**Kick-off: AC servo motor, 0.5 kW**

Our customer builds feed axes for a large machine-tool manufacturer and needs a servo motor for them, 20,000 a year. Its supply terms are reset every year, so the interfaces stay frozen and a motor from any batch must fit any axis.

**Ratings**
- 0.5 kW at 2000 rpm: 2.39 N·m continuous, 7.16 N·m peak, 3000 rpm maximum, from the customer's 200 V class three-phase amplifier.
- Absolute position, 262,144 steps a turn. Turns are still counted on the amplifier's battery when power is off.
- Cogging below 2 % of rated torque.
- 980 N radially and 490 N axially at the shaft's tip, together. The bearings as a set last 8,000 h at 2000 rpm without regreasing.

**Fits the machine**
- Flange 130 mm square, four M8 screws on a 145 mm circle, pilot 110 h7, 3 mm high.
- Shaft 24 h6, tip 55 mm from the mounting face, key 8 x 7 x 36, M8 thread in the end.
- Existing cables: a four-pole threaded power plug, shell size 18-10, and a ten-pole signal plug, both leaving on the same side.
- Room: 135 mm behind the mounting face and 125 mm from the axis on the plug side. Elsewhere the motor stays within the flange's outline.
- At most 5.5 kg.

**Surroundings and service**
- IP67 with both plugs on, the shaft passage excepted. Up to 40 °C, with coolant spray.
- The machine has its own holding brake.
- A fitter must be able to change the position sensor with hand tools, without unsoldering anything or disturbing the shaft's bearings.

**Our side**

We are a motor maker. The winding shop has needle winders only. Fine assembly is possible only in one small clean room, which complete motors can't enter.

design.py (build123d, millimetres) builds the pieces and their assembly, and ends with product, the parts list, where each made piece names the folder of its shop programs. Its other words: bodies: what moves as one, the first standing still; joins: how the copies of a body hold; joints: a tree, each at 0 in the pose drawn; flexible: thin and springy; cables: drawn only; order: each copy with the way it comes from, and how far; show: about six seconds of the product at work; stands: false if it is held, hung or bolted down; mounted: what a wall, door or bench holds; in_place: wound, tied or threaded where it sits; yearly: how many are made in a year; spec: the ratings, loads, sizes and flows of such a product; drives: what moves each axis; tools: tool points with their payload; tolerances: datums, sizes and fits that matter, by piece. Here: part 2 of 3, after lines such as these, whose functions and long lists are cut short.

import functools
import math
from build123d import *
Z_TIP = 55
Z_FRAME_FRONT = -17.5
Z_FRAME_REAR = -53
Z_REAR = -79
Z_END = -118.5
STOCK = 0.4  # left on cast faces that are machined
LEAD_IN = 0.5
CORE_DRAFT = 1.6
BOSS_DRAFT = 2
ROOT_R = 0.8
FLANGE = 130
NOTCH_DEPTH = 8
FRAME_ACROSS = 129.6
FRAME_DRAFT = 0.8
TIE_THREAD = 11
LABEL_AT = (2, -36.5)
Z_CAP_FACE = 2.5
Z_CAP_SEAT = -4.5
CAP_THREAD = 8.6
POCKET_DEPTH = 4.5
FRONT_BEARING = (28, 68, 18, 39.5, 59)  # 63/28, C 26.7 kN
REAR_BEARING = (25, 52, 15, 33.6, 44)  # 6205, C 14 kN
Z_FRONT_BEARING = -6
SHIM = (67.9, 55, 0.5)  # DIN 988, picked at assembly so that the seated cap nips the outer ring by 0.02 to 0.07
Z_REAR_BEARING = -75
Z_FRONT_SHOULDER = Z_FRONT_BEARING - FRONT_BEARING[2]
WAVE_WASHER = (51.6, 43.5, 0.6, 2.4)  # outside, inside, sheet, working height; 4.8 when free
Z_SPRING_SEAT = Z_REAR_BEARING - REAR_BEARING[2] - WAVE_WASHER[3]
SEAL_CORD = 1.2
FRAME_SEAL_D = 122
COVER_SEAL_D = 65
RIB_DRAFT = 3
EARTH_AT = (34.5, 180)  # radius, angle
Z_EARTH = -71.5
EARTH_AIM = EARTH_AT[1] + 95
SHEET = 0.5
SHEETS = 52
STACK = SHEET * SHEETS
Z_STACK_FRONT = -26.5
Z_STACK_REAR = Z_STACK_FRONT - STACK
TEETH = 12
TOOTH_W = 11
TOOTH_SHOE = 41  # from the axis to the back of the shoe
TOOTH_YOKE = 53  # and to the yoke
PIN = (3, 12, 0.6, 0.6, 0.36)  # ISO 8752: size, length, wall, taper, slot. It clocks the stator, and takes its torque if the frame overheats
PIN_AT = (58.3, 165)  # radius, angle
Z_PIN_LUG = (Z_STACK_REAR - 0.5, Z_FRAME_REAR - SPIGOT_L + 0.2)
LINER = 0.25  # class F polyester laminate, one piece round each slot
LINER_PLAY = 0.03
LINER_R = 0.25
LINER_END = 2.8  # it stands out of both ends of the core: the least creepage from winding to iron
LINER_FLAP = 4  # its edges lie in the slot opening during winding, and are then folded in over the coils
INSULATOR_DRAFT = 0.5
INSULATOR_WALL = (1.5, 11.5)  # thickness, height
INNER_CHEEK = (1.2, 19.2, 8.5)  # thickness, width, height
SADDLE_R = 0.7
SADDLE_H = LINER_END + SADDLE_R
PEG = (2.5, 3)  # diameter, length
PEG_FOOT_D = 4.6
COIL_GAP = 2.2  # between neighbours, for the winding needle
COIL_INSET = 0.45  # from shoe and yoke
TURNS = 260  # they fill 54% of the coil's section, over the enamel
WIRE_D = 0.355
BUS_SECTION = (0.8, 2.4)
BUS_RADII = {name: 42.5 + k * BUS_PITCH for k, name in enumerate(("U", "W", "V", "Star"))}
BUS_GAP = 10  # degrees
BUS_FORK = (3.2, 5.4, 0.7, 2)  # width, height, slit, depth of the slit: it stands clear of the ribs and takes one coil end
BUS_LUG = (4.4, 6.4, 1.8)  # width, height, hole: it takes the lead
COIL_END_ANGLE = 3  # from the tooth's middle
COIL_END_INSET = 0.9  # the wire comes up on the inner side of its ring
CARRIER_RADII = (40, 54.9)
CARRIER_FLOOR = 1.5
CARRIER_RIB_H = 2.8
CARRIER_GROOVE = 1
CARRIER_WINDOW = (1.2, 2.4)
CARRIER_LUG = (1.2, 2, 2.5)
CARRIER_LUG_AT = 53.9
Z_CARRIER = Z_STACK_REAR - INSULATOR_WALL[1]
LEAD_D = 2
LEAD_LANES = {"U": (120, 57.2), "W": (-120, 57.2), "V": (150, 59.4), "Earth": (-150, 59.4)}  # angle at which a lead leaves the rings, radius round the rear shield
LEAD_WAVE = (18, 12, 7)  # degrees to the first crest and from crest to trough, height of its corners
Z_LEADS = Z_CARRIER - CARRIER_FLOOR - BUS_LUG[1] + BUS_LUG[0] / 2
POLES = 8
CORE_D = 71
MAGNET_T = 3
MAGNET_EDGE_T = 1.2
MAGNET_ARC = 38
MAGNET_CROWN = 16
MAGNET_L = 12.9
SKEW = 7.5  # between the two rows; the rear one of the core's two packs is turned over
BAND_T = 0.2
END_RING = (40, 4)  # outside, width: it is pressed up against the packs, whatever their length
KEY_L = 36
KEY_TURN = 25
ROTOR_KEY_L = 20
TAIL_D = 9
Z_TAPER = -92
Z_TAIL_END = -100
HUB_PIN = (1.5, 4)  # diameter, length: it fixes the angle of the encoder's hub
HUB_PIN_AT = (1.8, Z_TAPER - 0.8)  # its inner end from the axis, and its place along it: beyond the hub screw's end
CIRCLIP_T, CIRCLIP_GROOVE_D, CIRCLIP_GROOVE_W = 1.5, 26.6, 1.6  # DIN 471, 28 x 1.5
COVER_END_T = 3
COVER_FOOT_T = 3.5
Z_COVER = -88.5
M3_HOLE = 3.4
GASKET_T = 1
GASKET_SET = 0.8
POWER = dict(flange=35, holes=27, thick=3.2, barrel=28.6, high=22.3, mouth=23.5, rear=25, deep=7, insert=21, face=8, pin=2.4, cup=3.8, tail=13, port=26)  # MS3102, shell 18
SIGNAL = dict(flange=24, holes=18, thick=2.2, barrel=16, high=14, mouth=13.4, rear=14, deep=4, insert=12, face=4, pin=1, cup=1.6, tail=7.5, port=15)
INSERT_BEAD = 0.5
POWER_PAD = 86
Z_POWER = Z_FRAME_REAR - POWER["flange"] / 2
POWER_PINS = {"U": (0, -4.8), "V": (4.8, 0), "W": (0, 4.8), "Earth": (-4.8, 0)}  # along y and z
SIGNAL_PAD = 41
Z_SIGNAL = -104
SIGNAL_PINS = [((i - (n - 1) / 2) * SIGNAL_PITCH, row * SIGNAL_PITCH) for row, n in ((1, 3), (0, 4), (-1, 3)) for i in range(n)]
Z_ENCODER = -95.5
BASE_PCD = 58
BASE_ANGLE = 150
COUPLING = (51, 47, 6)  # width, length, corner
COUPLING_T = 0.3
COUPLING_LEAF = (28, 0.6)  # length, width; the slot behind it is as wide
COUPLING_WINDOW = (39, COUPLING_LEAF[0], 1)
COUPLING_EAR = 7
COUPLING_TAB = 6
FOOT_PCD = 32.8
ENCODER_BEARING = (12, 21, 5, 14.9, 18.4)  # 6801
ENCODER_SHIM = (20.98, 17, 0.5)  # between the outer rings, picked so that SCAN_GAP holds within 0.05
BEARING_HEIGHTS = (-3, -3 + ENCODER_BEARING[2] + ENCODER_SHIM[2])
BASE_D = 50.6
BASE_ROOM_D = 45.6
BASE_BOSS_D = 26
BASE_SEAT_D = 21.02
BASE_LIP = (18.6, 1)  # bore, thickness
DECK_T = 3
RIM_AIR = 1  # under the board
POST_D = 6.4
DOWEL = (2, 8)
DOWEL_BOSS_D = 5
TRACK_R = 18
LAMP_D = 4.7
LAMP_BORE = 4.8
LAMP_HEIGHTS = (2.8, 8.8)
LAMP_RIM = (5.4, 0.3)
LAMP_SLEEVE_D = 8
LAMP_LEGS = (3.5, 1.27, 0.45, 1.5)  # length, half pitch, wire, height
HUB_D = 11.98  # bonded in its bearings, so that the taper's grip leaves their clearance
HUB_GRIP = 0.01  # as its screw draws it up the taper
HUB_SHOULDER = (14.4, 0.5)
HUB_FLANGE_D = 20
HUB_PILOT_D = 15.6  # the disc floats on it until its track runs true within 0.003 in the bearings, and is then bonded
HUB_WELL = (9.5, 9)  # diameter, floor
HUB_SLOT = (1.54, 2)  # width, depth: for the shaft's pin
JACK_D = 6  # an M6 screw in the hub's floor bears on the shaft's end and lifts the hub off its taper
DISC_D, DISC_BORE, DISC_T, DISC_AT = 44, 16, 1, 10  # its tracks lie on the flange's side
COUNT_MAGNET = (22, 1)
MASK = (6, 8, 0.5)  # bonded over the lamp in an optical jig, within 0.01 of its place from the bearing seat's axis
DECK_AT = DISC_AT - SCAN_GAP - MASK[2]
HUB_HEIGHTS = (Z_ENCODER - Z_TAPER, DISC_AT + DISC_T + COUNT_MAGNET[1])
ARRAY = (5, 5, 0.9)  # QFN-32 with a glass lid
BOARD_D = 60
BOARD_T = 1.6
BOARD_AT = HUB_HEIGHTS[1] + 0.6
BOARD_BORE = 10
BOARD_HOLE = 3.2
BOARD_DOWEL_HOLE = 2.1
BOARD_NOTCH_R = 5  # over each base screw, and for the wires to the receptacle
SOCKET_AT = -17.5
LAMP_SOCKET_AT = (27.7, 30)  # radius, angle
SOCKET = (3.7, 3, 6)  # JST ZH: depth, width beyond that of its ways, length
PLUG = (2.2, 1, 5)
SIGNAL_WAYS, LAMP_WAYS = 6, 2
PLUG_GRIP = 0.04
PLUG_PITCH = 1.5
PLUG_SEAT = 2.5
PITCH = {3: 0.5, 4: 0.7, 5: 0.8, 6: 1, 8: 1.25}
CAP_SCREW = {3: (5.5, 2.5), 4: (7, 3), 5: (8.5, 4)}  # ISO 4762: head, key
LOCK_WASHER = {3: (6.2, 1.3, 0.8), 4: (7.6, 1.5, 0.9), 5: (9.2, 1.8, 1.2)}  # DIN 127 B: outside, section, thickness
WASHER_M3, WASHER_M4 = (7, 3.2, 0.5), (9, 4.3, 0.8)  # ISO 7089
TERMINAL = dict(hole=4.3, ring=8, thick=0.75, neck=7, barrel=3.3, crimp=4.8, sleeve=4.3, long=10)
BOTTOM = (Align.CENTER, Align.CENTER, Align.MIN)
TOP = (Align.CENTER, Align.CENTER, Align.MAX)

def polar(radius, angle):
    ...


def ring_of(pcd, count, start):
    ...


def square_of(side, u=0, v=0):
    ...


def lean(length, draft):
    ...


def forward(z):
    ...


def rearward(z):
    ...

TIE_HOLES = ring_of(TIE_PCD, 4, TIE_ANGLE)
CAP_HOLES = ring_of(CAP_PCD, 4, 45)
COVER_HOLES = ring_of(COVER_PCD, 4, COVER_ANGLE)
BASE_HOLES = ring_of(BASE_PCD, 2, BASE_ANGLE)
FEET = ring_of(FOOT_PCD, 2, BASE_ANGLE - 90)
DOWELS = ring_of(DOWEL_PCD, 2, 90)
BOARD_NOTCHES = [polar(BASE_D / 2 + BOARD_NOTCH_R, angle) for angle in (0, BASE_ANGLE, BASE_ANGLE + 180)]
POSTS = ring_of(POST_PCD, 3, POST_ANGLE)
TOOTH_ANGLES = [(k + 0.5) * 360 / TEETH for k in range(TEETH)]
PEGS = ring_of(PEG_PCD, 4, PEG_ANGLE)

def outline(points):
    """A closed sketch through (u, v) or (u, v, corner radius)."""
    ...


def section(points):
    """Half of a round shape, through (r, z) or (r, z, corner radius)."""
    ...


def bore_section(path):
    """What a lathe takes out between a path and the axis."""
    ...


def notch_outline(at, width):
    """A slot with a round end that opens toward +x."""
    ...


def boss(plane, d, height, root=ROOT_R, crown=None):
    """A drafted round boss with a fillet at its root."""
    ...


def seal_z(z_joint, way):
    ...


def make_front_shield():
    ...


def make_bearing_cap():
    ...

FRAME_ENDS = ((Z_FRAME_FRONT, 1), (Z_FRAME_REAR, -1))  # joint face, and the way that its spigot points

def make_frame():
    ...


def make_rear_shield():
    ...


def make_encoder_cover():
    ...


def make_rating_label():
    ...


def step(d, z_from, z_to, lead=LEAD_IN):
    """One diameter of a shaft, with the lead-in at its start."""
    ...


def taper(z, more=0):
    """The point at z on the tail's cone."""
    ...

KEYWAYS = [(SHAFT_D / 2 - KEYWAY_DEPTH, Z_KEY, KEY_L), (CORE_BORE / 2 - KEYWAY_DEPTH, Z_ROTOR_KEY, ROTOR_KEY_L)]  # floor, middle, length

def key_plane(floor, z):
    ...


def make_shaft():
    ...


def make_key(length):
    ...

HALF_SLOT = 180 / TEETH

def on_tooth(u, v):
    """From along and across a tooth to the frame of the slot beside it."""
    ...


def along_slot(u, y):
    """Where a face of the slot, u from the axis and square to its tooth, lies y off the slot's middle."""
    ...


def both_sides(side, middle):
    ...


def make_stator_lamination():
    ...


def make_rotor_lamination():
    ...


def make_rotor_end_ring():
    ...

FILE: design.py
def make_magnet():
    r, edge, crown = CORE_D / 2, MAGNET_ARC / 2, MAGNET_CROWN / 2
    with BuildPart() as magnet:
        with BuildSketch():
            with BuildLine():
                CenterArc((0, 0), r, -edge, MAGNET_ARC)
                CenterArc((0, 0), r + MAGNET_T, -crown, MAGNET_CROWN)
                for side in (1, -1):
                    Line(polar(r, side * edge), polar(r + MAGNET_EDGE_T, side * edge))
                    TangentArc(polar(r + MAGNET_T, side * crown), polar(r + MAGNET_EDGE_T, side * edge), tangent=polar(1, side * (crown + 90)))
            make_face()
        extrude(amount=MAGNET_L)
    return magnet.part


def make_ring(outside, inside, height):
    with BuildPart() as ring:
        Cylinder(outside / 2, height, align=BOTTOM)
        Hole(inside / 2)
    return ring.part


COIL_INNER, COIL_OUTER = TOOTH_SHOE + COIL_INSET, TOOTH_YOKE - COIL_INSET
COIL_CORE = TOOTH_W / 2 + LINER_PLAY + LINER
LINER_L = STACK + 2 * LINER_END


def liner_line(depth):
    """From flap to flap round the slot, at a depth into the liner from its outer face."""
    off, radius = LINER_PLAY + depth, LINER_R + LINER - depth
    lane = COIL_GAP / 2 * math.cos(math.radians(HALF_SLOT)) - LINER_PLAY - LINER + depth
    corners = (along_slot(TOOTH_SHOE + off, lane), on_tooth(TOOTH_SHOE + off, TOOTH_W / 2 + off), on_tooth(TOOTH_YOKE - off, TOOTH_W / 2 + off))
    return both_sides([(along_slot(TOOTH_SHOE, 0)[0] + LINER_FLAP, -lane), *[(*p, radius) for p in corners]], (*along_slot(TOOTH_YOKE - off, 0), radius))


def make_slot_liner():
    with BuildPart() as liner:
        extrude(outline([*liner_line(0), *liner_line(LINER)[::-1]]), amount=LINER_L, dir=(0, 0, 1))
    return liner.part


def make_tooth_insulator():
    """One end of all twelve bobbins: a wall on the yoke, and a saddle with a cheek on each tooth."""
    (wall, high), (cheek, wide, cheek_h), half = INSULATOR_WALL, INNER_CHEEK, TOOTH_W / 2
    with BuildPart() as bobbin:
        saddle = outline([(-half, 0), (half, 0), (half, SADDLE_H, SADDLE_R), (-half, SADDLE_H, SADDLE_R)])
        extrude(Plane.YZ.offset(TOOTH_SHOE - cheek / 2) * saddle, amount=TOOTH_YOKE - TOOTH_SHOE + (cheek + wall) / 2)
        with BuildSketch():
            with Locations((TOOTH_SHOE - cheek / 2, 0)):
                Rectangle(cheek, wide)
        extrude(amount=cheek_h, taper=INSULATOR_DRAFT)
        with BuildSketch():
            with Locations(((TOOTH_SHOE + TOOTH_YOKE) / 2, 0)):
                RectangleRounded(TOOTH_YOKE - TOOTH_SHOE - wall, TOOTH_W - 2 * wall, ROOT_R)
        extrude(amount=SADDLE_H - wall, taper=BOSS_DRAFT, mode=Mode.SUBTRACT)
    with BuildPart() as insulator:
        for apothem, way, mode in ((TOOTH_YOKE + wall, 1, Mode.ADD), (TOOTH_YOKE, -1, Mode.SUBTRACT)):
            for z in (0, high):
                with BuildSketch(forward(z)):
                    RegularPolygon(along_slot(apothem - way * lean(z, INSULATOR_DRAFT), 0)[0], TEETH)
            loft(ruled=True, mode=mode)
        with PolarLocations(0, TEETH, HALF_SLOT):
            add(bobbin.part)
        with Locations(*PEGS):
            Cylinder(PEG_FOOT_D / 2, wall, align=BOTTOM)
            Cone(PEG[0] / 2 - 0.15, PEG[0] / 2, PEG[1], align=TOP)
    return insulator.part


def coil_build(x):
    """Depth of the winding at x from the axis: it grows with the slot."""
    return lean(x, HALF_SLOT) - COIL_GAP / 2 - COIL_CORE


def make_coil():
    with BuildPart() as coil:
        for x in (COIL_INNER, COIL_OUTER):
            with BuildSketch(Plane.YZ.offset(x)):
                RectangleRounded(2 * (COIL_CORE + coil_build(x)), STACK + 2 * (SADDLE_H + coil_build(x)), SADDLE_R + coil_build(x))
        loft(ruled=True)
        with BuildSketch(Plane.YZ):
            RectangleRounded(2 * COIL_CORE, STACK + 2 * SADDLE_H, SADDLE_R)
        extrude(amount=TOOTH_YOKE, mode=Mode.SUBTRACT)
    return coil.part


# Each coil has one end on the star ring and one on its phase ring: ring, angle
COIL_ENDS = [(name, angle + side * COIL_END_ANGLE) for k, angle in enumerate(TOOTH_ANGLES) for name, side in (("Star", -1), ("UVW"[k % 3], 1))]


def bus_terminals(name):
    """Angles of a ring's forks and of its lug, seen from the rear."""
    return sorted(-angle % 360 for ring, angle in COIL_ENDS if ring == name), [-LEAD_LANES[name][0] % 360] if name in LEAD_LANES else []


def hoop(radius, thick, z_low, z_high, angle, arc):
    """A part of a ring, about an angle."""
    with BuildPart() as strip:
        with BuildSketch(Plane.XZ.rotated((0, 0, angle - arc / 2))):
            with Locations((radius, z_low)):
                Rectangle(thick, z_high - z_low, align=(Align.CENTER, Align.MIN))
        revolve(axis=Axis.Z, revolution_arc=arc)
    return strip.part


def make_connection_ring():
    (bore, rim), top = CARRIER_RADII, CARRIER_FLOOR + CARRIER_RIB_H
    with BuildPart() as carrier:
        add(make_ring(2 * rim, 2 * bore, top))
        for name, r in BUS_RADII.items():
            add(hoop(r, CARRIER_GROOVE, CARRIER_FLOOR, top, 180, 361 - BUS_GAP), mode=Mode.SUBTRACT)  # the groove's ends clock the ring
            with Locations(*[Location(polar(r - COIL_END_INSET, angle), angle) for angle in bus_terminals(name)[0]]):
                Box(*CARRIER_WINDOW, top, align=BOTTOM, mode=Mode.SUBTRACT)
        with PolarLocations(CARRIER_LUG_AT, TEETH):
            Box(*CARRIER_LUG, align=TOP)  # lugs in the corners of the insulator's wall
    return carrier.part


def make_bus_ring(name):
    r, (thick, high), (forks, lugs) = BUS_RADII[name], BUS_SECTION, bus_terminals(name)
    (fork_w, fork_h, slit, slit_l), (lug_w, lug_h, hole) = BUS_FORK, BUS_LUG
    with BuildPart() as ring:
        add(hoop(r, thick, 0, high, 180, 360 - BUS_GAP))
        for angle in forks:
            add(hoop(r, thick, high, fork_h, angle, math.degrees(fork_w / r)))
            add(hoop(r, 2 * thick, fork_h - slit_l, fork_h, angle, math.degrees(slit / r)), mode=Mode.SUBTRACT)
        for angle in lugs:
            add(hoop(r, thick, high, lug_h, angle, math.degrees(lug_w / r)))
            with Locations(Plane((*polar(r, angle), lug_h - lug_w / 2), z_dir=(*polar(1, angle), 0))):
                Cylinder(hole / 2, 2 * thick, mode=Mode.SUBTRACT)
    return ring.part


# Encoder base: bearing seat, mask's deck and board's posts are turned in one clamping
BASE_PARTING = DECK_AT - DECK_T
BASE_END = BEARING_HEIGHTS[0] - BASE_LIP[1]
BASE_BORE_PATH = [
    (BASE_ROOM_D / 2, BOARD_AT + 1), (BASE_ROOM_D / 2, DECK_AT, 0.2), (BASE_SEAT_D / 2 + LEAD_IN, DECK_AT), (BASE_SEAT_D / 2, DECK_AT - LEAD_IN),
    (BASE_SEAT_D / 2, BEARING_HEIGHTS[0], 0.2), (BASE_LIP[0] / 2, BEARING_HEIGHTS[0]), (BASE_LIP[0] / 2, BASE_END - 1),
]


@functools.cache
def encoder_base_casting():
    z_rim, z_deck, z_lip, z_post = BOARD_AT - RIM_AIR, DECK_AT + STOCK, BEARING_HEIGHTS[0] + STOCK, BOARD_AT + STOCK
    r_room, r_seat, r_lip, r_boss = BASE_ROOM_D / 2 - STOCK, BASE_SEAT_D / 2 - STOCK + 0.1, BASE_LIP[0] / 2 - STOCK, BASE_BOSS_D / 2
    with BuildPart() as base:
        revolve(section([
            (r_lip - 0.15, BASE_END), (r_boss, BASE_END), (r_boss + lean(BASE_PARTING - BASE_END, BOSS_DRAFT), BASE_PARTING, ROOT_R), (BASE_D / 2, BASE_PARTING),
            (BASE_D / 2 - lean(z_rim - BASE_PARTING, RIB_DRAFT), z_rim), (r_room, z_rim), (r_room - 0.2, z_deck, ROOT_R),
            (r_seat, z_deck), (r_seat - lean(z_deck - z_lip, CORE_DRAFT), z_lip, 0.5), (r_lip, z_lip),
        ]), Axis.Z)
        for spots, d in ((POSTS, POST_D), (DOWELS, DOWEL_BOSS_D)):
            with Locations(*[(x, y, BASE_PARTING) for x, y in spots]):
                Cone(d / 2 + lean(z_post - BASE_PARTING, BOSS_DRAFT), d / 2, z_post - BASE_PARTING, align=BOTTOM)
        with Locations(*FEET):
            add(boss(rearward(BASE_PARTING), POST_D + 1, BASE_PARTING - COUPLING_T))
        with Locations((TRACK_R, 0)):
            add(boss(rearward(BASE_PARTING), LAMP_SLEEVE_D + 2.6, BASE_PARTING - LAMP_HEIGHTS[0]))
    return base.part


def make_encoder_base():
    with BuildPart() as base:
        add(encoder_base_casting())
        split(bisect_by=forward(BOARD_AT), keep=Keep.BOTTOM)
        revolve(bore_section(BASE_BORE_PATH), Axis.Z, mode=Mode.SUBTRACT)
        with Locations(*POSTS):
            Hole(3 / 2)  # M3
        with Locations(*DOWELS):
            Hole(DOWEL[0] / 2)
        with Locations((TRACK_R, 0)):
            Hole(LAMP_BORE / 2)
        with Locations(*FEET):
            Hole(3 / 2)  # M3
    return base.part


def coupling_slots():
    """Middle and direction of the slots behind the four leaves."""
    leaf = COUPLING_LEAF[1]
    return [(polar(at, angle + 180 * k), angle + 90) for at, angle in ((COUPLING_WINDOW[0] / 2 + 1.5 * leaf, 0), (COUPLING[1] / 2 - 1.5 * leaf, 90)) for k in range(2)]


COUPLING_HOLES = [*ring_of(FOOT_PCD, 2, 0), *ring_of(BASE_PCD, 2, 90)]


def make_encoder_coupling():
    with BuildPart() as coupling:
        with BuildSketch() as flat:
            RectangleRounded(*COUPLING)
            SlotOverall(BASE_PCD + COUPLING_EAR, COUPLING_EAR, rotation=90)
            RectangleRounded(*COUPLING_WINDOW, mode=Mode.SUBTRACT)
            with PolarLocations((FOOT_PCD + COUPLING_TAB) / 2, 2):
                SlotOverall(2 * COUPLING_TAB, COUPLING_TAB)
            roots = ((COUPLING_WINDOW[0] / 2, COUPLING_TAB / 2), (COUPLING_EAR / 2, COUPLING[1] / 2))
            fillet([v for v in flat.vertices() if any(math.dist((abs(v.X), abs(v.Y)), root) < 0.1 for root in roots)], 0.5)
            with Locations(*[Location(at, angle) for at, angle in coupling_slots()]):
                SlotOverall(*COUPLING_LEAF, mode=Mode.SUBTRACT)
            with Locations(*COUPLING_HOLES):
                Circle(M3_HOLE / 2, mode=Mode.SUBTRACT)
        extrude(amount=COUPLING_T)
    return coupling.part


# Encoder hub: taper, journal and shoulder are turned in one clamping
HUB_SEAT_AT = BEARING_HEIGHTS[1] + ENCODER_BEARING[2]
HUB_FLOOR = Z_ENCODER - Z_TAIL_END + 1
HUB_LOWER_PATH = [
    *step(HUB_D, HUB_HEIGHTS[0], HUB_SEAT_AT, 0.3)[:2], (HUB_D / 2, HUB_SEAT_AT, 0.2), (HUB_SHOULDER[0] / 2, HUB_SEAT_AT),
    (HUB_SHOULDER[0] / 2, HUB_SEAT_AT + HUB_SHOULDER[1], 0.2), (HUB_FLANGE_D / 2, HUB_SEAT_AT + HUB_SHOULDER[1]),
]
HUB_UPPER_PATH = [*step(HUB_PILOT_D, HUB_HEIGHTS[1], DISC_AT, 0.3)[:2], (HUB_PILOT_D / 2, DISC_AT, 0.2), (HUB_FLANGE_D / 2, DISC_AT)]
HUB_BORE_PATH = [
    (TAIL_D / 2 + 0.3, HUB_HEIGHTS[0]), (taper(Z_TAPER - 0.3, -HUB_GRIP)[0], HUB_HEIGHTS[0] + 0.3),
    (taper(Z_ENCODER - HUB_FLOOR, -HUB_GRIP)[0], HUB_FLOOR, 0.2), (JACK_D / 2, HUB_FLOOR),
]


def make_encoder_hub():
    well = [(HUB_WELL[0] / 2, HUB_HEIGHTS[1]), (HUB_WELL[0] / 2, HUB_WELL[1]), (JACK_D / 2, HUB_WELL[1])]
    with BuildPart() as hub:
        revolve(section([*HUB_LOWER_PATH, *HUB_UPPER_PATH[::-1], *well, *HUB_BORE_PATH[::-1]]), Axis.Z)
        slot_plane = Plane((0, 0, HUB_HEIGHTS[0]), x_dir=(0, 0, -1), z_dir=(0, -1, 0))
        extrude(slot_plane * notch_outline(HUB_SLOT[0] / 2 - HUB_SLOT[1], HUB_SLOT[0]), amount=HUB_D, mode=Mode.SUBTRACT)
    return hub.part


def make_code_disc():
    with BuildPart() as disc:
        add(make_ring(DISC_D, DISC_BORE, DISC_T))
        chamfer(disc.edges().filter_by(GeomType.CIRCLE), 0.2)
    return disc.part


def make_encoder_board():
    with BuildPart() as board:
        add(make_ring(BOARD_D, BOARD_BORE, BOARD_T))
        with Locations(*POSTS):
            Hole(BOARD_HOLE / 2)
        with Locations(*DOWELS):
            Hole(BOARD_DOWEL_HOLE / 2)
        with Locations(*BOARD_NOTCHES):
            Hole(BOARD_NOTCH_R)
    return board.part


def make_lamp():
    """Infrared diode with a lens and a rim; its legs are bent outward for the two wires."""
    (z_rim, z_lens), (length, half_pitch, wire, z_leg) = LAMP_HEIGHTS, LAMP_LEGS
    with BuildPart() as lamp:
        with Locations((0, 0, z_rim)):
            Cylinder(LAMP_D / 2, z_lens - z_rim, align=BOTTOM)
            Cylinder(LAMP_RIM[0] / 2, LAMP_RIM[1], align=TOP)
        fillet(lamp.edges().group_by(Axis.Z)[-1], 1.5)
        for y in (half_pitch, -half_pitch):
            with BuildLine():
                FilletPolyline((0, y, z_rim), (0, y, z_leg), (length, y, z_leg), radius=0.6)
            with BuildSketch(Plane.XY.offset(z_rim)):
                with Locations((0, y)):
                    Circle(wire / 2)
            sweep()
    return lamp.part


def make_block(size):
    with BuildPart() as block:
        Box(*size, align=BOTTOM)
    return block.part


def make_board_socket(ways):
    with BuildPart() as socket:
        Box(SOCKET[0], SOCKET[1] + ways * PLUG_PITCH, SOCKET[2], align=BOTTOM)
        with Locations((0, 0, PLUG_SEAT)):
            Box(PLUG[0] - PLUG_GRIP, PLUG[1] + ways * PLUG_PITCH - PLUG_GRIP, PLUG[2], align=BOTTOM, mode=Mode.SUBTRACT)
            with Locations((PLUG[0] / 2, 0, 0)):
                Box(0.6, PLUG_PITCH, PLUG[2], align=BOTTOM, mode=Mode.SUBTRACT)  # keyway
    return socket.part


def make_board_plug(ways):
    with BuildPart() as plug:
        Box(PLUG[0], PLUG[1] + ways * PLUG_PITCH, PLUG[2], align=BOTTOM)
        with Locations((PLUG[0] / 2, 0, 0)):
            Box(0.6, PLUG_PITCH, PLUG[2], align=BOTTOM)  # key
    return plug.part


def make_dowel(d, length):
    with BuildPart() as dowel:
        Cylinder(d / 2, length, align=BOTTOM)
        chamfer(dowel.edges().filter_by(GeomType.CIRCLE), 0.2)
    return dowel.part


def receptacle_plate(size, thick, bore):
    with BuildPart() as plate:
        with BuildSketch():
            RectangleRounded(size["flange"], size["flange"], 3)
            Circle(bore / 2, mode=Mode.SUBTRACT)
            with Locations(*square_of(size["holes"])):
                Circle(1.6, mode=Mode.SUBTRACT)
        extrude(amount=thick)
    return plate.part


def make_receptacle_shell(size):
    with BuildPart() as shell:
        add(receptacle_plate(size, size["thick"], size["insert"]))
        r, neck = size["barrel"] / 2, size["thick"] + 2
        revolve(section([
            (size["insert"] / 2, -size["deep"]), (size["rear"] / 2, -size["deep"]), (size["rear"] / 2, 0), (r - 0.7, size["thick"]), (r - 0.7, neck), (r, neck + 0.7),
            (r, size["high"] - 0.7), (r - 0.7, size["high"]), (size["mouth"] / 2, size["high"]), (size["mouth"] / 2, size["face"]), (size["insert"] / 2, size["face"]),
        ]), Axis.Z)
        Cylinder(size["insert"] / 2 + INSERT_BEAD, size["thick"], align=BOTTOM, mode=Mode.SUBTRACT)
        with Locations((0, size["mouth"] / 2, size["face"])):
            Box(size["pin"], size["pin"] * 0.8, size["high"] - size["face"] - 1, align=BOTTOM)  # key for the plug
    return shell.part


def make_receptacle_insert(size, pins):
    with BuildPart() as insert:
        with Locations((0, 0, -size["deep"])):
            Cylinder(size["insert"] / 2, size["deep"] + size["face"], align=BOTTOM)
        Cylinder(size["insert"] / 2 + INSERT_BEAD, size["thick"], align=BOTTOM)
        with Locations(*pins):
            Hole(size["pin"] / 2)
            Cylinder(size["cup"] / 2, size["thick"], align=BOTTOM, mode=Mode.SUBTRACT)
    return insert.part


def make_receptacle_pin(size):
    r, cup, tip = size["pin"] / 2, size["cup"] / 2, size["high"] - 2.5
    with BuildPart() as pin:
        revolve(section([(0, tip), (r, tip, 0.8 * r), (r, -size["deep"]), (cup, -size["deep"]), (cup, -size["tail"]), (r, -size["tail"]), (r, 2 - size["tail"]), (0, 2 - size["tail"])]), Axis.Z)
        Cylinder(cup, size["thick"], align=BOTTOM)  # collar in the insert
    return pin.part


def ball_row(bearing, play=0):
    """The path that the balls sweep."""
    bore, outside, width, _, _ = bearing
    with BuildPart() as row:
        with Locations((0, 0, width / 2)):
            Torus((bore + outside) / 4, 0.15 * (outside - bore) + play)
    return row.part


def make_inner_ring(bearing, edge=0.6):
    bore, _, width, land, _ = bearing
    with BuildPart() as ring:
        add(make_ring(land, bore, width))
        chamfer(ring.edges().filter_by(GeomType.CIRCLE).group_by(SortBy.RADIUS)[0], edge)
        add(ball_row(bearing, 0.02), mode=Mode.SUBTRACT)
    return ring.part


def make_outer_ring(bearing, edge=0.6):
    """With its row of balls and its two seals, which lie a little below the faces."""
    _, outside, width, land, seal = bearing
    with BuildPart() as ring:
        add(make_ring(outside, seal, width))
        chamfer(ring.edges().filter_by(GeomType.CIRCLE).group_by(SortBy.RADIUS)[-1], edge)
        with Locations((0, 0, 0.3)):
            add(make_ring(seal, land + 0.1, width - 0.6))
        add(ball_row(bearing))
    return ring.part


def make_wave_washer():
    outside, inside, sheet, high = WAVE_WASHER
    wave = (high - sheet) / 2
    edges = [Edge.make_spline([(*polar(d / 2, a), wave + wave * math.cos(math.radians(3 * a))) for a in range(0, 360, 10)], periodic=True) for d in (inside, outside)]
    with BuildPart() as washer:
        extrude(Face.make_surface_from_curves(*edges), amount=sheet, dir=(0, 0, 1))
    return washer.part


def make_circlip():
    inner, back, lug, wide, gap, eye = CIRCLIP_GROOVE_D / 2, 3.2, 4.7, 4, 4.2, 2
    across = (gap + wide) / 2
    with BuildPart() as clip:
        with BuildSketch() as flat:
            with Locations((0, 0.2 * back)):
                Circle(inner + 0.8 * back)
            with Locations((-across, -0.6 * inner), (across, -0.6 * inner)):
                Rectangle(wide, inner + lug, align=(Align.CENTER, Align.MAX))
            Circle(inner + lug, mode=Mode.INTERSECT)
            Circle(inner, mode=Mode.SUBTRACT)
            Rectangle(gap, inner + 2 * lug, align=(Align.CENTER, Align.MAX), mode=Mode.SUBTRACT)
            fillet(flat.vertices(), 0.15 * back)
            down = math.sqrt((inner + lug - eye) ** 2 - across**2)
            with Locations((-across, -down), (across, -down)):
                Circle(eye / 2, mode=Mode.SUBTRACT)
        extrude(amount=CIRCLIP_T)
    return clip.part


def make_spring_pin():
    d, length, wall, taper, slot = PIN
    with BuildPart() as pin:
        with Locations((0, 0, -length / 2)):
            Cylinder(d / 2, length)
            chamfer(pin.edges().filter_by(GeomType.CIRCLE), taper, wall / 2)
            Cylinder(d / 2 - wall, length, mode=Mode.SUBTRACT)
        with Locations((0, -d / 2, -length / 2)):
            Box(slot, d, length, mode=Mode.SUBTRACT)
    return pin.part


def make_o_ring(bore):
    with BuildPart() as ring:
        Torus((bore + SEAL_CORD) / 2, SEAL_CORD / 2)
    return ring.part


def make_cap_screw(d, length):
    head, key = CAP_SCREW[d]
    with BuildPart() as screw:
        revolve(section([(0, -length), (0.38 * d, -length), (d / 2, 0.12 * d - length), (d / 2, 0), (head / 2, 0), (head / 2, 0.9 * d), (0.45 * head, d), (0, d)]), Axis.Z)
        with BuildSketch(Plane.XY.offset(d)):
            RegularPolygon(key / 2, 6, major_radius=False)
        extrude(amount=-0.55 * d, mode=Mode.SUBTRACT)
    return screw.part


def make_pan_screw(length):
    """ISO 7045 M3, cross recessed."""
    with BuildPart() as screw:
        revolve(section([(0, -length), (1.14, -length), (1.5, 0.36 - length), (1.5, 0), (2.8, 0), (2.8, 2.4, 1.3), (0, 2.4)]), Axis.Z)
        with Locations((0, 0, 2.4)):
            Box(2.8, 0.7, 1.4, align=TOP, mode=Mode.SUBTRACT)
            Box(0.7, 2.8, 1.4, align=TOP, mode=Mode.SUBTRACT)
    return screw.part


def make_lock_washer(d):
    outside, width, thick = LOCK_WASHER[d]
    with BuildPart() as washer:
        add(make_ring(outside, outside - 2 * width, thick))
        with Locations(Location((outside / 2, 0, thick / 2), (30, 0, 0))):
            Box(outside / 2, 0.3, 4 * thick, mode=Mode.SUBTRACT)
    return washer.part


def make_earth_terminal():
    t = TERMINAL
    with BuildPart() as terminal:
        with BuildSketch():
            Circle(t["ring"] / 2)
            Rectangle(t["neck"] - 0.2, 0.85 * t["barrel"], align=(Align.MIN, Align.CENTER))
            Circle(t["hole"] / 2, mode=Mode.SUBTRACT)
        extrude(amount=t["thick"])
        with Locations(Location((t["neck"] - 0.8, 0, t["barrel"] / 2), (0, 90, 0))):
            add(make_ring(t["barrel"], t["barrel"] - 2 * t["thick"], t["crimp"]))
    return terminal.part


def make_terminal_sleeve():
    t = TERMINAL
    with BuildPart() as sleeve:
        with Locations(Location((t["neck"], 0, t["barrel"] / 2), (0, 90, 0))):
            add(make_ring(t["sleeve"], t["barrel"] + 0.06, t["long"]))
    return sleeve.part


AXIS_HEIGHT = FLANGE / 2
MOTOR = Location(Plane((0, 0, AXIS_HEIGHT), x_dir=(0, 1, 0), z_dir=(1, 0, 0)))
ROTOR = MOTOR * Rot(0, 0, KEY_TURN)
OVER = Rot(180, 0, 0)
ENCODER = MOTOR * Pos(0, 0, Z_ENCODER) * OVER
WHEEL = ROTOR * Pos(0, 0, Z_ENCODER) * OVER
CARRIER = MOTOR * Pos(0, 0, Z_CARRIER) * OVER
BUS = CARRIER * Pos(0, 0, CARRIER_FLOOR)
EARTH = MOTOR * Pos(*polar(*EARTH_AT), Z_EARTH) * Rot(0, 0, EARTH_AIM)
POWER_SEAT = MOTOR * Location(Plane((POWER_PAD + GASKET_SET, 0, Z_POWER), x_dir=(0, 1, 0), z_dir=(1, 0, 0)))
SIGNAL_SEAT = MOTOR * Location(Plane((SIGNAL_PAD + GASKET_SET, 0, Z_SIGNAL), x_dir=(0, 1, 0), z_dir=(1, 0, 0)))
LABEL_SEAT = MOTOR * Pos(LABEL_AT[0], FRAME_ACROSS / 2 - lean(Z_FRAME_FRONT + STOCK - LABEL_AT[1], FRAME_DRAFT), LABEL_AT[1]) * Rot(-90 - FRAME_DRAFT, 0, 0)
FRONT_TIES = [MOTOR * Pos(x, y, -NOTCH_DEPTH) for x, y in TIE_HOLES]
REAR_TIES = [MOTOR * Pos(x, y, Z_REAR) * OVER for x, y in TIE_HOLES]
COVER_SCREWS = [MOTOR * Pos(x, y, Z_COVER - COVER_FOOT_T) * OVER for x, y in COVER_HOLES]
POWER_SCREWS = [POWER_SEAT * Pos(u, v, POWER["thick"]) for u, v in square_of(POWER["holes"])]
SIGNAL_SCREWS = [SIGNAL_SEAT * Pos(u, v, SIGNAL["thick"]) for u, v in square_of(SIGNAL["holes"])]
BASE_SCREWS = [ENCODER * Pos(x, y, COUPLING_T + WASHER_M3[2]) for x, y in BASE_HOLES]
BOARD_SCREWS = [ENCODER * Pos(x, y, BOARD_AT + BOARD_T) for x, y in POSTS]
BOARD_SOCKET = ENCODER * Pos(SOCKET_AT - SOCKET[2] / 2, 0, BOARD_AT + BOARD_T + SOCKET[0] / 2) * Rot(0, 90, 0)
LAMP_SOCKET = ENCODER * Location((*polar(*LAMP_SOCKET_AT), BOARD_AT), LAMP_SOCKET_AT[1]) * OVER
EARTH_SCREW, HUB_SCREW = EARTH * Pos(0, 0, TERMINAL["thick"]), WHEEL * Pos(0, 0, HUB_WELL[1] + WASHER_M4[2])

if __name__ == "__main__":
    stator_lamination, rotor_lamination, insulator, coil, magnet = make_stator_lamination(), make_rotor_lamination(), make_tooth_insulator(), make_coil(), make_magnet()
    power_pin, signal_pin, liner = make_receptacle_pin(POWER), make_receptacle_pin(SIGNAL), make_slot_liner()
    lock_washer = {size: make_lock_washer(size) for size in LOCK_WASHER}
    locked = {size: Pos(0, 0, washer[2]) for size, washer in LOCK_WASHER.items()}
    assembly = Compound(children=[
        MOTOR * make_frame(),  # Frame-1
        MOTOR * make_front_shield(),  # Front shield-1
        MOTOR * make_bearing_cap(),  # Bearing cap-1
        MOTOR * make_rear_shield(),  # Rear shield-1
        MOTOR * make_encoder_cover(),  # Encoder cover-1
        LABEL_SEAT * make_rating_label(),  # Rating label-1
        *[MOTOR * Pos(0, 0, Z_STACK_REAR + k * SHEET) * stator_lamination for k in range(SHEETS)],  # Stator lamination
        MOTOR * Location((*polar(*PIN_AT), Z_PIN_LUG[1] + PIN[1]), PIN_AT[1]) * make_spring_pin(),  # Stator pin-1
        *[MOTOR * Rot(0, 0, a - HALF_SLOT) * Pos(0, 0, Z_STACK_REAR - LINER_END) * liner for a in TOOTH_ANGLES],  # Slot liner
        *[MOTOR * end * insulator for end in (Pos(0, 0, Z_STACK_FRONT), Pos(0, 0, Z_STACK_REAR) * OVER)],  # Tooth insulator
        *[MOTOR * Rot(0, 0, a) * Pos(0, 0, Z_STACK_FRONT - STACK / 2) * coil for a in TOOTH_ANGLES],  # Coil
        CARRIER * make_connection_ring(),  # Connection ring-1
        BUS * make_bus_ring("Star"),  # Star ring-1
        BUS * make_bus_ring("U"),  # Phase ring U-1
        BUS * make_bus_ring("V"),  # Phase ring V-1
        BUS * make_bus_ring("W"),  # Phase ring W-1
        ROTOR * make_shaft(),  # Shaft-1
        ROTOR * Location(key_plane(*KEYWAYS[0][:2])) * make_key(KEY_L),  # Output key-1
        ROTOR * Location(key_plane(*KEYWAYS[1][:2])) * make_key(ROTOR_KEY_L),  # Rotor key-1
        ROTOR * Location(key_plane(*HUB_PIN_AT)) * make_dowel(*HUB_PIN),  # Hub pin-1
        *[ROTOR * Pos(0, 0, Z_STACK_FRONT - (k + 1) * SHEET) * rotor_lamination for k in range(SHEETS // 2)],  # Rotor lamination
        *[ROTOR * Pos(0, 0, Z_STACK_FRONT - k * SHEET) * Rot(0, 180, 0) * rotor_lamination for k in range(SHEETS // 2, SHEETS)],  # Rotor lamination
        ROTOR * Pos(0, 0, Z_STACK_REAR - END_RING[1]) * make_rotor_end_ring(),  # Rotor end ring-1
        *[ROTOR * Rot(0, 0, 360 * k / POLES + skew / 2) * Pos(0, 0, z) * magnet for z, skew in ((Z_STACK_FRONT - MAGNET_L, SKEW), (Z_STACK_REAR, -SKEW)) for k in range(POLES)],  # Magnet
        ROTOR * Pos(0, 0, Z_STACK_REAR) * make_ring(CORE_D + 2 * (MAGNET_T + BAND_T), CORE_D + 2 * MAGNET_T, STACK),  # Magnet band-1
        ROTOR * Pos(0, 0, Z_FRONT_BEARING) * make_circlip(),  # Circlip-1
        ROTOR * Pos(0, 0, Z_FRONT_SHOULDER) * make_inner_ring(FRONT_BEARING),  # Front bearing inner ring-1
        MOTOR * Pos(0, 0, Z_FRONT_SHOULDER) * make_outer_ring(FRONT_BEARING),  # Front bearing outer ring-1
        MOTOR * Pos(0, 0, Z_FRONT_BEARING) * make_ring(*SHIM),  # Bearing shim-1
        ROTOR * Pos(0, 0, Z_REAR_BEARING - REAR_BEARING[2]) * make_inner_ring(REAR_BEARING),  # Rear bearing inner ring-1
        MOTOR * Pos(0, 0, Z_REAR_BEARING - REAR_BEARING[2]) * make_outer_ring(REAR_BEARING),  # Rear bearing outer ring-1
        MOTOR * Pos(0, 0, Z_SPRING_SEAT) * make_wave_washer(),  # Wave washer-1

        *[MOTOR * Pos(0, 0, seal_z(z, way)) * make_o_ring(FRAME_SEAL_D) for z, way in FRAME_ENDS],  # Frame O-ring
        MOTOR * Pos(0, 0, seal_z(Z_COVER, -1)) * make_o_ring(COVER_SEAL_D),  # Cover O-ring-1
        *[seat * lock_washer[5] for seat in FRONT_TIES + REAR_TIES],  # Large lock washer
        *[seat * lock_washer[4] for seat in (EARTH_SCREW, HUB_SCREW)],  # Middle lock washer
        *[seat * lock_washer[3] for seat in COVER_SCREWS + POWER_SCREWS + SIGNAL_SCREWS + BASE_SCREWS + BOARD_SCREWS],  # Small lock washer
        *[seat * locked[5] * make_cap_screw(5, 20) for seat in FRONT_TIES],  # Front screw
        *[seat * locked[5] * make_cap_screw(5, 35) for seat in REAR_TIES],  # Rear screw
        *[MOTOR * Pos(x, y, Z_CAP_FACE - POCKET_DEPTH) * make_cap_screw(4, 10) for x, y in CAP_HOLES],  # Cap screw
        *[seat * locked[3] * make_cap_screw(3, 10) for seat in COVER_SCREWS],  # Cover screw
        EARTH * make_earth_terminal(),  # Earth terminal-1
        EARTH * make_terminal_sleeve(),  # Earth terminal sleeve-1
        EARTH_SCREW * locked[4] * make_cap_screw(4, 8),  # Earth screw-1
        POWER_SEAT * Pos(0, 0, -GASKET_SET) * receptacle_plate(POWER, GASKET_T, POWER["port"] + 1),  # Power gasket-1
        POWER_SEAT * make_receptacle_shell(POWER),  # Power receptacle shell-1
        POWER_SEAT * make_receptacle_insert(POWER, POWER_PINS.values()),  # Power receptacle insert-1
        *[POWER_SEAT * Pos(u, v) * power_pin for u, v in POWER_PINS.values()],  # Power receptacle pin
        *[seat * locked[3] * make_pan_screw(10) for seat in POWER_SCREWS],  # Power receptacle screw
        SIGNAL_SEAT * Pos(0, 0, -GASKET_SET) * receptacle_plate(SIGNAL, GASKET_T, SIGNAL["port"]),  # Encoder gasket-1
        SIGNAL_SEAT * make_receptacle_shell(SIGNAL),  # Encoder receptacle shell-1
        SIGNAL_SEAT * make_receptacle_insert(SIGNAL, SIGNAL_PINS),  # Encoder receptacle insert-1
        *[SIGNAL_SEAT * Pos(u, v) * signal_pin for u, v in SIGNAL_PINS],  # Encoder receptacle pin
        *[seat * locked[3] * make_pan_screw(8) for seat in SIGNAL_SCREWS],  # Encoder receptacle screw
        ENCODER * make_encoder_base(),  # Encoder base-1
        ENCODER * Rot(0, 0, BASE_ANGLE - 90) * make_encoder_coupling(),  # Encoder coupling-1
        *[ENCODER * Pos(x, y) * OVER * make_pan_screw(8) for x, y in FEET],  # Coupling screw
        *[ENCODER * Pos(x, y, COUPLING_T) * make_ring(*WASHER_M3) for x, y in BASE_HOLES],  # Base washer
        *[seat * locked[3] * make_cap_screw(3, 8) for seat in BASE_SCREWS],  # Base screw
        *[WHEEL * Pos(0, 0, z) * make_inner_ring(ENCODER_BEARING, 0.3) for z in BEARING_HEIGHTS],  # Encoder bearing inner ring
        *[ENCODER * Pos(0, 0, z) * make_outer_ring(ENCODER_BEARING, 0.3) for z in BEARING_HEIGHTS],  # Encoder bearing outer ring
        ENCODER * Pos(0, 0, BEARING_HEIGHTS[1] - ENCODER_SHIM[2]) * make_ring(*ENCODER_SHIM),  # Encoder shim-1
        ENCODER * Pos(TRACK_R, 0) * make_lamp(),  # Encoder LED-1
        ENCODER * Pos(TRACK_R, 0, DECK_AT) * make_block(MASK),  # Scanning mask-1
        WHEEL * make_encoder_hub(),  # Encoder hub-1
        WHEEL * Pos(0, 0, DISC_AT) * make_code_disc(),  # Code disc-1
        WHEEL * Pos(0, 0, DISC_AT + DISC_T) * make_ring(COUNT_MAGNET[0], DISC_BORE, COUNT_MAGNET[1]),  # Turn count magnet-1
        WHEEL * Pos(0, 0, HUB_WELL[1]) * make_ring(*WASHER_M4),  # Hub washer-1
        HUB_SCREW * locked[4] * make_cap_screw(4, 12),  # Hub screw-1
        *[ENCODER * Pos(x, y, BASE_PARTING) * make_dowel(*DOWEL) for x, y in DOWELS],  # Board dowel
        ENCODER * Pos(0, 0, BOARD_AT) * make_encoder_board(),  # Encoder board-1
        ENCODER * Pos(TRACK_R, 0, BOARD_AT - ARRAY[2]) * make_block(ARRAY),  # Photodiode array-1
        BOARD_SOCKET * make_board_socket(SIGNAL_WAYS),  # Board socket-1
        BOARD_SOCKET * Pos(0, 0, PLUG_SEAT) * make_board_plug(SIGNAL_WAYS),  # Board plug-1
        LAMP_SOCKET * make_board_socket(LAMP_WAYS),  # Lamp socket-1
        LAMP_SOCKET * Pos(0, 0, PLUG_SEAT) * make_board_plug(LAMP_WAYS),  # Lamp plug-1
        *[seat * locked[3] * make_pan_screw(8) for seat in BOARD_SCREWS],  # Board screw
    ])

FRONT, BACK, SIDE, UP = [1, 0, 0], [-1, 0, 0], [0, 1, 0], [0, 0, 1]
ON_AXIS = [0, 0, AXIS_HEIGHT]


def copies(name, count, first=1):
    return [f"{name}-{k}" for k in range(first, first + count)]


def put(names, way, travel):
    return {"put": [names] if isinstance(names, str) else names, "from": way, "travel": travel}


def stack(names, way, travel):
    return [put(name, way, travel) for name in names]


def outward(angle):
    return [0, *polar(1, angle + KEY_TURN)]


def thread(d, start, way, depth):
    return {"male": False, "d": d, "pitch": PITCH[d], "from": list(start), "to": [p + depth * w for p, w in zip(start, way)]}


def lead(d, finish, corners):
    """A wire inside the housing, through (x, y, z) at its ends and (x, y, z, bend radius) between them."""
    points = [(MOTOR * Pos(p[:3])).position for p in corners]
    ways = [(b - a).normalized() for a, b in zip(points, points[1:])]
    through = [(points[0], ways[0])]
    for point, corner, before, after in zip(points[1:], corners[1:], ways, ways[1:]):
        back = lean(corner[3], before.get_angle(after) / 2)
        through += [(point - before * back, before), (point + after * back, after)]
    return {"d": d, "finish": finish, "through": [["stator", list(p), list(w)] for p, w in (*through, (points[-1], ways[-1]))]}


def coil_end(name, angle):
    """Up through its window and over into the fork, which is then pressed shut on it and fused."""
    r = BUS_RADII[name] - COIL_END_INSET
    z_coil = Z_STACK_REAR - SADDLE_H - coil_build(polar(r, COIL_END_ANGLE)[0])
    z_fork = Z_CARRIER - CARRIER_FLOOR - BUS_FORK[1] + BUS_FORK[3] / 2
    return lead(WIRE_D, "copper", [(*polar(r, angle), z_coil), (*polar(r, angle), z_fork, 3 * WIRE_D), (*polar(BUS_RADII[name] + BUS_SECTION[0] / 2, angle), z_fork)])


def power_lead(name, finish):
    """Out between the forks and in waves round the rear shield, so that the receptacle comes 20 out of its port for soldering."""
    (angle, lane), (y, z), (first, pitch, wave), bend = LEAD_LANES[name], POWER_PINS[name], LEAD_WAVE, 3 * LEAD_D
    if name == "Earth":
        mouth, clear = (Vector(polar(*EARTH_AT)) + Vector(polar(run, EARTH_AIM)) for run in (TERMINAL["neck"] + TERMINAL["crimp"] - 0.8, 21))
        z_barrel = Z_EARTH + TERMINAL["barrel"] / 2
        start = [(mouth.X, mouth.Y, z_barrel), (clear.X, clear.Y, z_barrel, bend)]
    else:
        start = [(*polar(BUS_RADII[name] - BUS_SECTION[0] / 2, angle), Z_LEADS)]
    heights = {a: 0.7 + wave * (-1) ** k for k, a in enumerate(range(first, abs(angle) - pitch, pitch))}
    heights[max(heights) + 0.55 * pitch] = 0
    waves = [(*polar(lane, math.copysign(a, angle)), Z_LEADS + height, bend) for a, height in heights.items()]
    x_cup = POWER_PAD + GASKET_SET - POWER["tail"] + 1.5
    return lead(LEAD_D, finish, [*start, (*polar(lane, angle), Z_LEADS, bend), *waves[::-1], (lane, y, Z_POWER + z, bend), (x_cup, y, Z_POWER + z)])


def encoder_lead(way, pin, finish):
    """From the board's plug to a solder cup, in folds that let the cover come 60 off with the plug still in."""
    side, (u, v), bend, fold, swing = way - 2.5, SIGNAL_PINS[pin], 2.8, 11, 17
    x_plug, z_plug, z_fold = SOCKET_AT - SOCKET[2] / 2 + PLUG_SEAT + PLUG[2], Z_ENCODER - BOARD_AT - BOARD_T - SOCKET[0] / 2, Z_END + COVER_END_T + 1.5
    x_cup, (a, b, c) = SIGNAL_PAD + GASKET_SET - SIGNAL["tail"] + 1.5, (x_plug + (k + 1) * fold for k in range(3))
    folds = [(x_plug + 4.5, side), (a - side, side), (a - side, swing + side), (b + side, swing + side), (b + side, side - swing), (c - side, side - swing), (c - side, u), (BOARD_D / 2, u)]
    return lead(0.9, finish, [
        (x_plug, side * PLUG_PITCH, z_plug), (x_plug + 1.5, side * PLUG_PITCH, z_plug, bend), *[(x, y, z_fold, bend) for x, y in folds],
        (BOARD_D / 2, u, Z_SIGNAL + v, bend), (x_cup, u, Z_SIGNAL + v),
    ])


def lamp_lead(side, finish):
    """From a leg of the lamp, under the base, to its plug."""
    (length, half_pitch, _, height), (radius, angle), bend = LAMP_LEGS, LAMP_SOCKET_AT, 2.4
    plug, z_leg = Vector(radius, side * PLUG_PITCH / 2).rotate(Axis.Z, -angle), Z_ENCODER - height
    return lead(0.8, finish, [
        (TRACK_R + length, side * half_pitch, z_leg), (TRACK_R + length + 4.5 + side * half_pitch, side * half_pitch, z_leg, bend),
        (plug.X, plug.Y, z_leg, bend), (plug.X, plug.Y, Z_ENCODER - BOARD_AT + PLUG_SEAT + PLUG[2]),
    ])


STATOR_SHEETS, ROTOR_SHEETS = copies("Stator lamination", SHEETS), copies("Rotor lamination", SHEETS)
PACKS = {"front pack": ROTOR_SHEETS[:SHEETS // 2], "rear pack": ROTOR_SHEETS[SHEETS // 2:][::-1]}
LINERS, INSULATORS, COILS, MAGNETS = copies("Slot liner", TEETH), copies("Tooth insulator", 2), copies("Coil", TEETH), copies("Magnet", 2 * POLES)
ENCODER_INNER_RINGS, ENCODER_OUTER_RINGS = copies("Encoder bearing inner ring", 2), copies("Encoder bearing outer ring", 2)
BUS_RINGS = ["Star ring-1", "Phase ring U-1", "Phase ring V-1", "Phase ring W-1"]
PAINT = "#3d444c paint"
FRONT_BEARING_NAME = "ball bearing 63/28-2RS, 28 x 68 x 18"
POWER_NAME = "sealed box receptacle CE05-2A18-10P, MS3102 shell 18, 4 pins, 500 V 23 A, IP67"
SIGNAL_NAME = "box receptacle CM10-R10P, 10 pins, 3 A, IP67"
TERMINAL_NAME = "crimp ring terminal M4, red, 0.5-1.5 mm2"

product = {
    "name": "AC servo motor 0.5 kW, 130 mm flange",
    "yearly": 20000,
    "pieces": {
        "Frame": {"folder": "frame", "material": "aluminium A380", "finish": PAINT,
                  "threads": [thread(5, (x, y, z), (0, 0, way), TIE_THREAD) for x, y in TIE_HOLES for z, way in ((Z_FRAME_FRONT, -1), (Z_FRAME_REAR, 1))]},
        "Front shield": {"folder": "front_shield", "material": "aluminium A380", "finish": "aluminium", "threads": [thread(4, (x, y, Z_CAP_SEAT), (0, 0, -1), CAP_THREAD) for x, y in CAP_HOLES]},
        "Bearing cap": {"folder": "bearing_cap", "material": "aluminium A380", "finish": "cast aluminium"},
        "Rear shield": {"folder": "rear_shield", "material": "aluminium A380", "finish": PAINT},
        "Encoder cover": {"folder": "encoder_cover", "material": "aluminium A380", "finish": PAINT},
        "Rating label": {"folder": "rating_label", "material": "PET", "finish": "white plastic"},
        "Stator lamination": {"folder": "stator_lamination", "material": "electrical steel M400-50A", "finish": "steel"},
        "Stator pin": {"bought": "slotted spring pin ISO 8752 3 x 12, heavy duty, 6.32 kN", "material": "spring steel", "finish": "oiled spring steel", "grams": 0.393, "flexible": True},
        "Slot liner": {"folder": "slot_liner", "material": "PET", "finish": "white plastic", "flexible": True},
        "Tooth insulator": {"folder": "tooth_insulator", "material": "PPS-GF40", "finish": "black plastic"},
        "Coil": {"bought": f"enamelled copper winding wire {WIRE_D} mm, class 180, {TURNS} turns on the tooth", "material": "copper", "finish": "copper", "grams": 25},
        "Connection ring": {"folder": "connection_ring", "material": "PPS-GF40", "finish": "#d8cfb8 plastic"},
        "Star ring": {"folder": "star_ring", "material": "copper", "finish": "tin"},
        "Phase ring U": {"folder": "phase_ring_u", "material": "copper", "finish": "tin"},
        "Phase ring V": {"folder": "phase_ring_v", "material": "copper", "finish": "tin"},
        "Phase ring W": {"folder": "phase_ring_w", "material": "copper", "finish": "tin"},
        "Shaft": {"folder": "shaft", "material": "steel C45", "finish": "bright steel"},
        "Output key": {"bought": "parallel key DIN6885 A 8 x 7 x 36, steel C45", "material": "steel C45", "finish": "bright steel", "grams": 15},
        "Rotor key": {"bought": "parallel key DIN6885 A 8 x 7 x 20, steel C45", "material": "steel C45", "finish": "bright steel", "grams": 8.04},
        "Hub pin": {"bought": f"parallel pin ISO 2338 {HUB_PIN[0]} x {HUB_PIN[1]}, steel", "material": "steel", "finish": "bright steel", "grams": 0.055},
        "Rotor lamination": {"folder": "rotor_lamination", "material": "electrical steel M400-50A", "finish": "steel"},
        "Rotor end ring": {"folder": "rotor_end_ring", "material": "steel C45", "finish": "bright steel"},
        "Magnet": {"bought": f"sintered neodymium arc magnet N42SH, R{CORE_D / 2} x {MAGNET_T} x {MAGNET_L}, nickel plated", "material": "neodymium", "finish": "nickel", "grams": 6.3},
        # The band is limp filament while it is wound, and rigid once its epoxy has cured
        "Magnet band": {"bought": "aramid filament band in epoxy, wound on the rotor", "material": "aramid", "finish": "#c9a53a plastic", "grams": 1.8, "flexible": True},
        "Circlip": {"bought": "shaft circlip DIN 471 28 x 1.5, groove 26.6 x 1.6", "material": "spring steel", "finish": "blackened spring steel", "grams": 2.699, "flexible": True},
        # Balls, cage and seals of all bearings are drawn as part of their outer rings
        "Front bearing inner ring": {"bought": FRONT_BEARING_NAME, "material": "bearing steel 100Cr6", "finish": "steel", "grams": 85},
        "Front bearing outer ring": {"bought": FRONT_BEARING_NAME, "material": "bearing steel 100Cr6", "finish": "steel", "grams": 200},
        "Bearing shim": {"bought": "shim ring 55 x 68 x 0.5, steel, DIN 988", "material": "steel strip, cold rolled", "finish": "steel", "grams": 4.9},
        "Rear bearing inner ring": {"bought": "BEARING 6205"},
        "Rear bearing outer ring": {"bought": "BEARING 6205"},
        "Wave washer": {"bought": "wave spring washer for bearing 6205, 51.6 x 43.5 x 0.6, 100 N", "material": "spring steel", "finish": "bright steel", "grams": 2.85, "flexible": True},
        "Frame O-ring": {"bought": f"ORING {FRAME_SEAL_D}x{SEAL_CORD}"},
        "Cover O-ring": {"bought": f"ORING {COVER_SEAL_D}x{SEAL_CORD}"},
        "Large lock washer": {"bought": "spring lock washer M5, DIN 127 B, 5.1 x 9.2 x 1.2", "material": "zinc steel", "finish": "zinc steel", "grams": 0.364},
        "Middle lock washer": {"bought": "spring lock washer M4, DIN 127 B, 4.1 x 7.6 x 0.9", "material": "zinc steel", "finish": "zinc steel", "grams": 0.186},
        "Small lock washer": {"bought": "spring lock washer M3, DIN 127 B, 3.1 x 6.2 x 0.8", "material": "zinc steel", "finish": "zinc steel", "grams": 0.114},
        "Front screw": {"bought": "ISO4762 M5x20", "finish": "zinc steel"},
        "Rear screw": {"bought": "ISO4762 M5x35", "finish": "zinc steel"},
        "Cap screw": {"bought": "ISO4762 M4x10", "finish": "zinc steel"},
        "Cover screw": {"bought": "ISO4762 M3x10", "finish": "zinc steel"},
        "Earth terminal": {"bought": TERMINAL_NAME, "material": "copper, tinned", "finish": "tin", "grams": 0.56},
        "Earth terminal sleeve": {"bought": TERMINAL_NAME, "material": "nylon", "finish": "red plastic", "grams": 0.08},
        "Earth screw": {"bought": "ISO4762 M4x8", "finish": "zinc steel"},
        "Power gasket": {"bought": "flange gasket for shell size 18, NBR 1 mm", "material": "rubber NBR", "finish": "black rubber", "grams": 0.8},
        "Power receptacle shell": {"bought": POWER_NAME, "material": "aluminium", "finish": "zinc", "grams": 22},
        "Power receptacle insert": {"bought": POWER_NAME, "material": "bakelite", "finish": "black plastic", "grams": 8},
        "Power receptacle pin": {"bought": POWER_NAME, "material": "brass", "finish": "silver", "grams": 1.5},
        "Power receptacle screw": {"bought": "ISO7045 M3x10", "finish": "zinc steel"},
        "Encoder gasket": {"bought": "flange gasket for CM10 receptacle, NBR 1 mm", "material": "rubber NBR", "finish": "black rubber", "grams": 0.4},
        "Encoder receptacle shell": {"bought": SIGNAL_NAME, "material": "zinc", "finish": "nickel", "grams": 12},
        "Encoder receptacle insert": {"bought": SIGNAL_NAME, "material": "PBT-GF30", "finish": "black plastic", "grams": 1.3},
        "Encoder receptacle pin": {"bought": SIGNAL_NAME, "material": "brass", "finish": "gold", "grams": 0.15},
        "Encoder receptacle screw": {"bought": "ISO7045 M3x8", "finish": "zinc steel"},
        "Encoder base": {"folder": "encoder_base", "material": "aluminium A380", "finish": "cast aluminium"},
        "Encoder coupling": {"folder": "encoder_coupling", "material": "stainless spring steel 301", "finish": "stainless steel", "flexible": True},
        "Coupling screw": {"bought": "ISO7045 M3x8", "finish": "zinc steel"},
        "Base washer": {"bought": "ISO7089 M3"},
        "Base screw": {"bought": "ISO4762 M3x8", "finish": "zinc steel"},
        "Encoder bearing inner ring": {"bought": "BEARING 6801"},
        "Encoder bearing outer ring": {"bought": "BEARING 6801"},
        "Encoder shim": {"bought": "precision shim ring 17 x 21 x 0.5, steel, in steps of 0.05", "material": "steel strip, cold rolled", "finish": "steel", "grams": 0.47},
        "Encoder LED": {"bought": "infrared LED 850 nm with collimating lens, 4.7 mm, 20 mA", "material": "steel and glass", "finish": "gold", "grams": 0.4},
        "Scanning mask": {"bought": "glass scanning mask 6 x 8 x 0.5", "material": "glass", "finish": "clear", "grams": 0.06},
        "Encoder hub": {"folder": "encoder_hub", "material": "stainless steel 303", "finish": "stainless steel"},
        "Code disc": {"bought": "glass code disc 44 x 16 x 1, absolute, 2048 lines", "material": "glass", "finish": "clear", "grams": 3.3},
        "Turn count magnet": {"bought": "ring magnet 22 x 16 x 1, magnetised across, bonded neodymium", "material": "neodymium", "finish": "dark grey plastic", "grams": 1.1},
        "Hub washer": {"bought": "ISO7089 M4"},
        "Hub screw": {"bought": "ISO4762 M4x12", "finish": "blackened steel"},
        "Board dowel": {"bought": f"ISO2338 {DOWEL[0]}x{DOWEL[1]}"},
        "Encoder board": {"folder": "encoder_board", "material": "FR4", "finish": "green"},
        "Photodiode array": {"bought": "photodiode array chip for 18 bit absolute encoders, QFN-32 5 x 5, 3.3 V, SPI", "material": "epoxy", "finish": "black plastic", "grams": 0.07},
        "Board socket": {"bought": "JST ZH header S6B-ZR-SM4A, side entry, 6 ways, 1 A", "material": "PA6", "finish": "#e8e0c8 plastic", "grams": 0.25},
        "Board plug": {"bought": "JST ZH plug ZHR-6, 6 ways, 1 A", "material": "PA6", "finish": "white plastic", "grams": 0.15},
        "Lamp socket": {"bought": "JST ZH header B2B-ZR-SM4, 2 ways, 1 A", "material": "PA6", "finish": "#e8e0c8 plastic", "grams": 0.12},
        "Lamp plug": {"bought": "JST ZH plug ZHR-2, 2 ways, 1 A", "material": "PA6", "finish": "white plastic", "grams": 0.06},
        "Board screw": {"bought": "ISO7045 M3x8", "finish": "zinc steel"},
    },
    "bodies": {
        "stator": ["Frame-1"],
        "rotor": ["Shaft-1", "Output key-1", "Rotor key-1", "Hub pin-1", *ROTOR_SHEETS, "Rotor end ring-1", *MAGNETS, "Magnet band-1", "Circlip-1", "Front bearing inner ring-1", "Rear bearing inner ring-1",
                  "Encoder hub-1", *ENCODER_INNER_RINGS, "Code disc-1", "Turn count magnet-1", "Hub washer-1", "Middle lock washer-2", "Hub screw-1"],
    },
    "joins": [
        *[[sheet, "Frame-1", "press"] for sheet in STATOR_SHEETS[2:]],
        ["Stator pin-1", "Frame-1", "press"],
        *[[a, b, "weld"] for a, b in zip(STATOR_SHEETS, STATOR_SHEETS[1:])],  # laser seams down the back
        *[[liner, coil, "glue"] for liner, coil in zip(LINERS, COILS)],
        *[[insulator, sheet, "glue"] for insulator, sheet in zip(INSULATORS, (STATOR_SHEETS[-1], STATOR_SHEETS[0]))],
        *[[coil, insulator, "glue"] for coil in COILS for insulator in INSULATORS],
        ["Connection ring-1", INSULATORS[1], "glue"],
        *[[ring, "Connection ring-1", "glue"] for ring in BUS_RINGS],
        *[[a, b, "press"] for pack in PACKS.values() for a, b in zip(pack, pack[1:])],  # interlocked in the die
        *[[sheet, "Shaft-1", "press"] for sheet in ROTOR_SHEETS[2:]],
        ["Rotor end ring-1", "Shaft-1", "press"],
        *[[magnet, ROTOR_SHEETS[SHEETS // 4 + k // POLES * SHEETS // 2], "glue"] for k, magnet in enumerate(MAGNETS)],
        *[["Magnet band-1", magnet, "glue"] for magnet in MAGNETS],
        ["Output key-1", "Shaft-1", "press"],
        ["Rotor key-1", "Shaft-1", "press"],
        ["Hub pin-1", "Shaft-1", "press"],
        ["Front bearing inner ring-1", "Shaft-1", "press"],
        ["Rear bearing inner ring-1", "Shaft-1", "press"],
        ["Encoder hub-1", "Shaft-1", "press"],  # a self-holding taper, pushed on by hand and drawn up by the hub screw
        *[[ring, "Encoder hub-1", "glue"] for ring in ENCODER_INNER_RINGS],  # cured under a preload of 10 N
        *[[ring, "Encoder base-1", "glue"] for ring in ENCODER_OUTER_RINGS],
        ["Code disc-1", "Encoder hub-1", "glue"],
        ["Turn count magnet-1", "Code disc-1", "glue"],
        ["Encoder LED-1", "Encoder base-1", "glue"],
        ["Scanning mask-1", "Encoder base-1", "glue"],
        *[[dowel, "Encoder base-1", "press"] for dowel in copies("Board dowel", 2)],
        *[[part, "Encoder board-1", "solder"] for part in ("Photodiode array-1", "Board socket-1", "Lamp socket-1")],
        # The plugs hold by their contacts and friction locks and pull out by hand
        ["Board plug-1", "Board socket-1", "press"],
        ["Lamp plug-1", "Lamp socket-1", "press"],
        ["Rating label-1", "Frame-1", "glue"],
    ],
    "joints": [{"name": "shaft", "type": "hinge", "on": "stator", "moves": "rotor", "at": ON_AXIS, "axis": FRONT}],
    # With magnets at 80 C the winding gives 2.5 N m at 2.9 A and 7.3 N m at 8.7 A, and takes 170 V at 3000 rpm and rated current
    "drives": [{"joint": "shaft", "by": ["Coil-1", "Magnet-1"], "rated": 2.39, "peak": 7.16, "speed": 18000, "brake": False}],
    "tools": [{"on": "Shaft-1", "at": [Z_TIP, 0, AXIS_HEIGHT], "payload_kg": 100}],
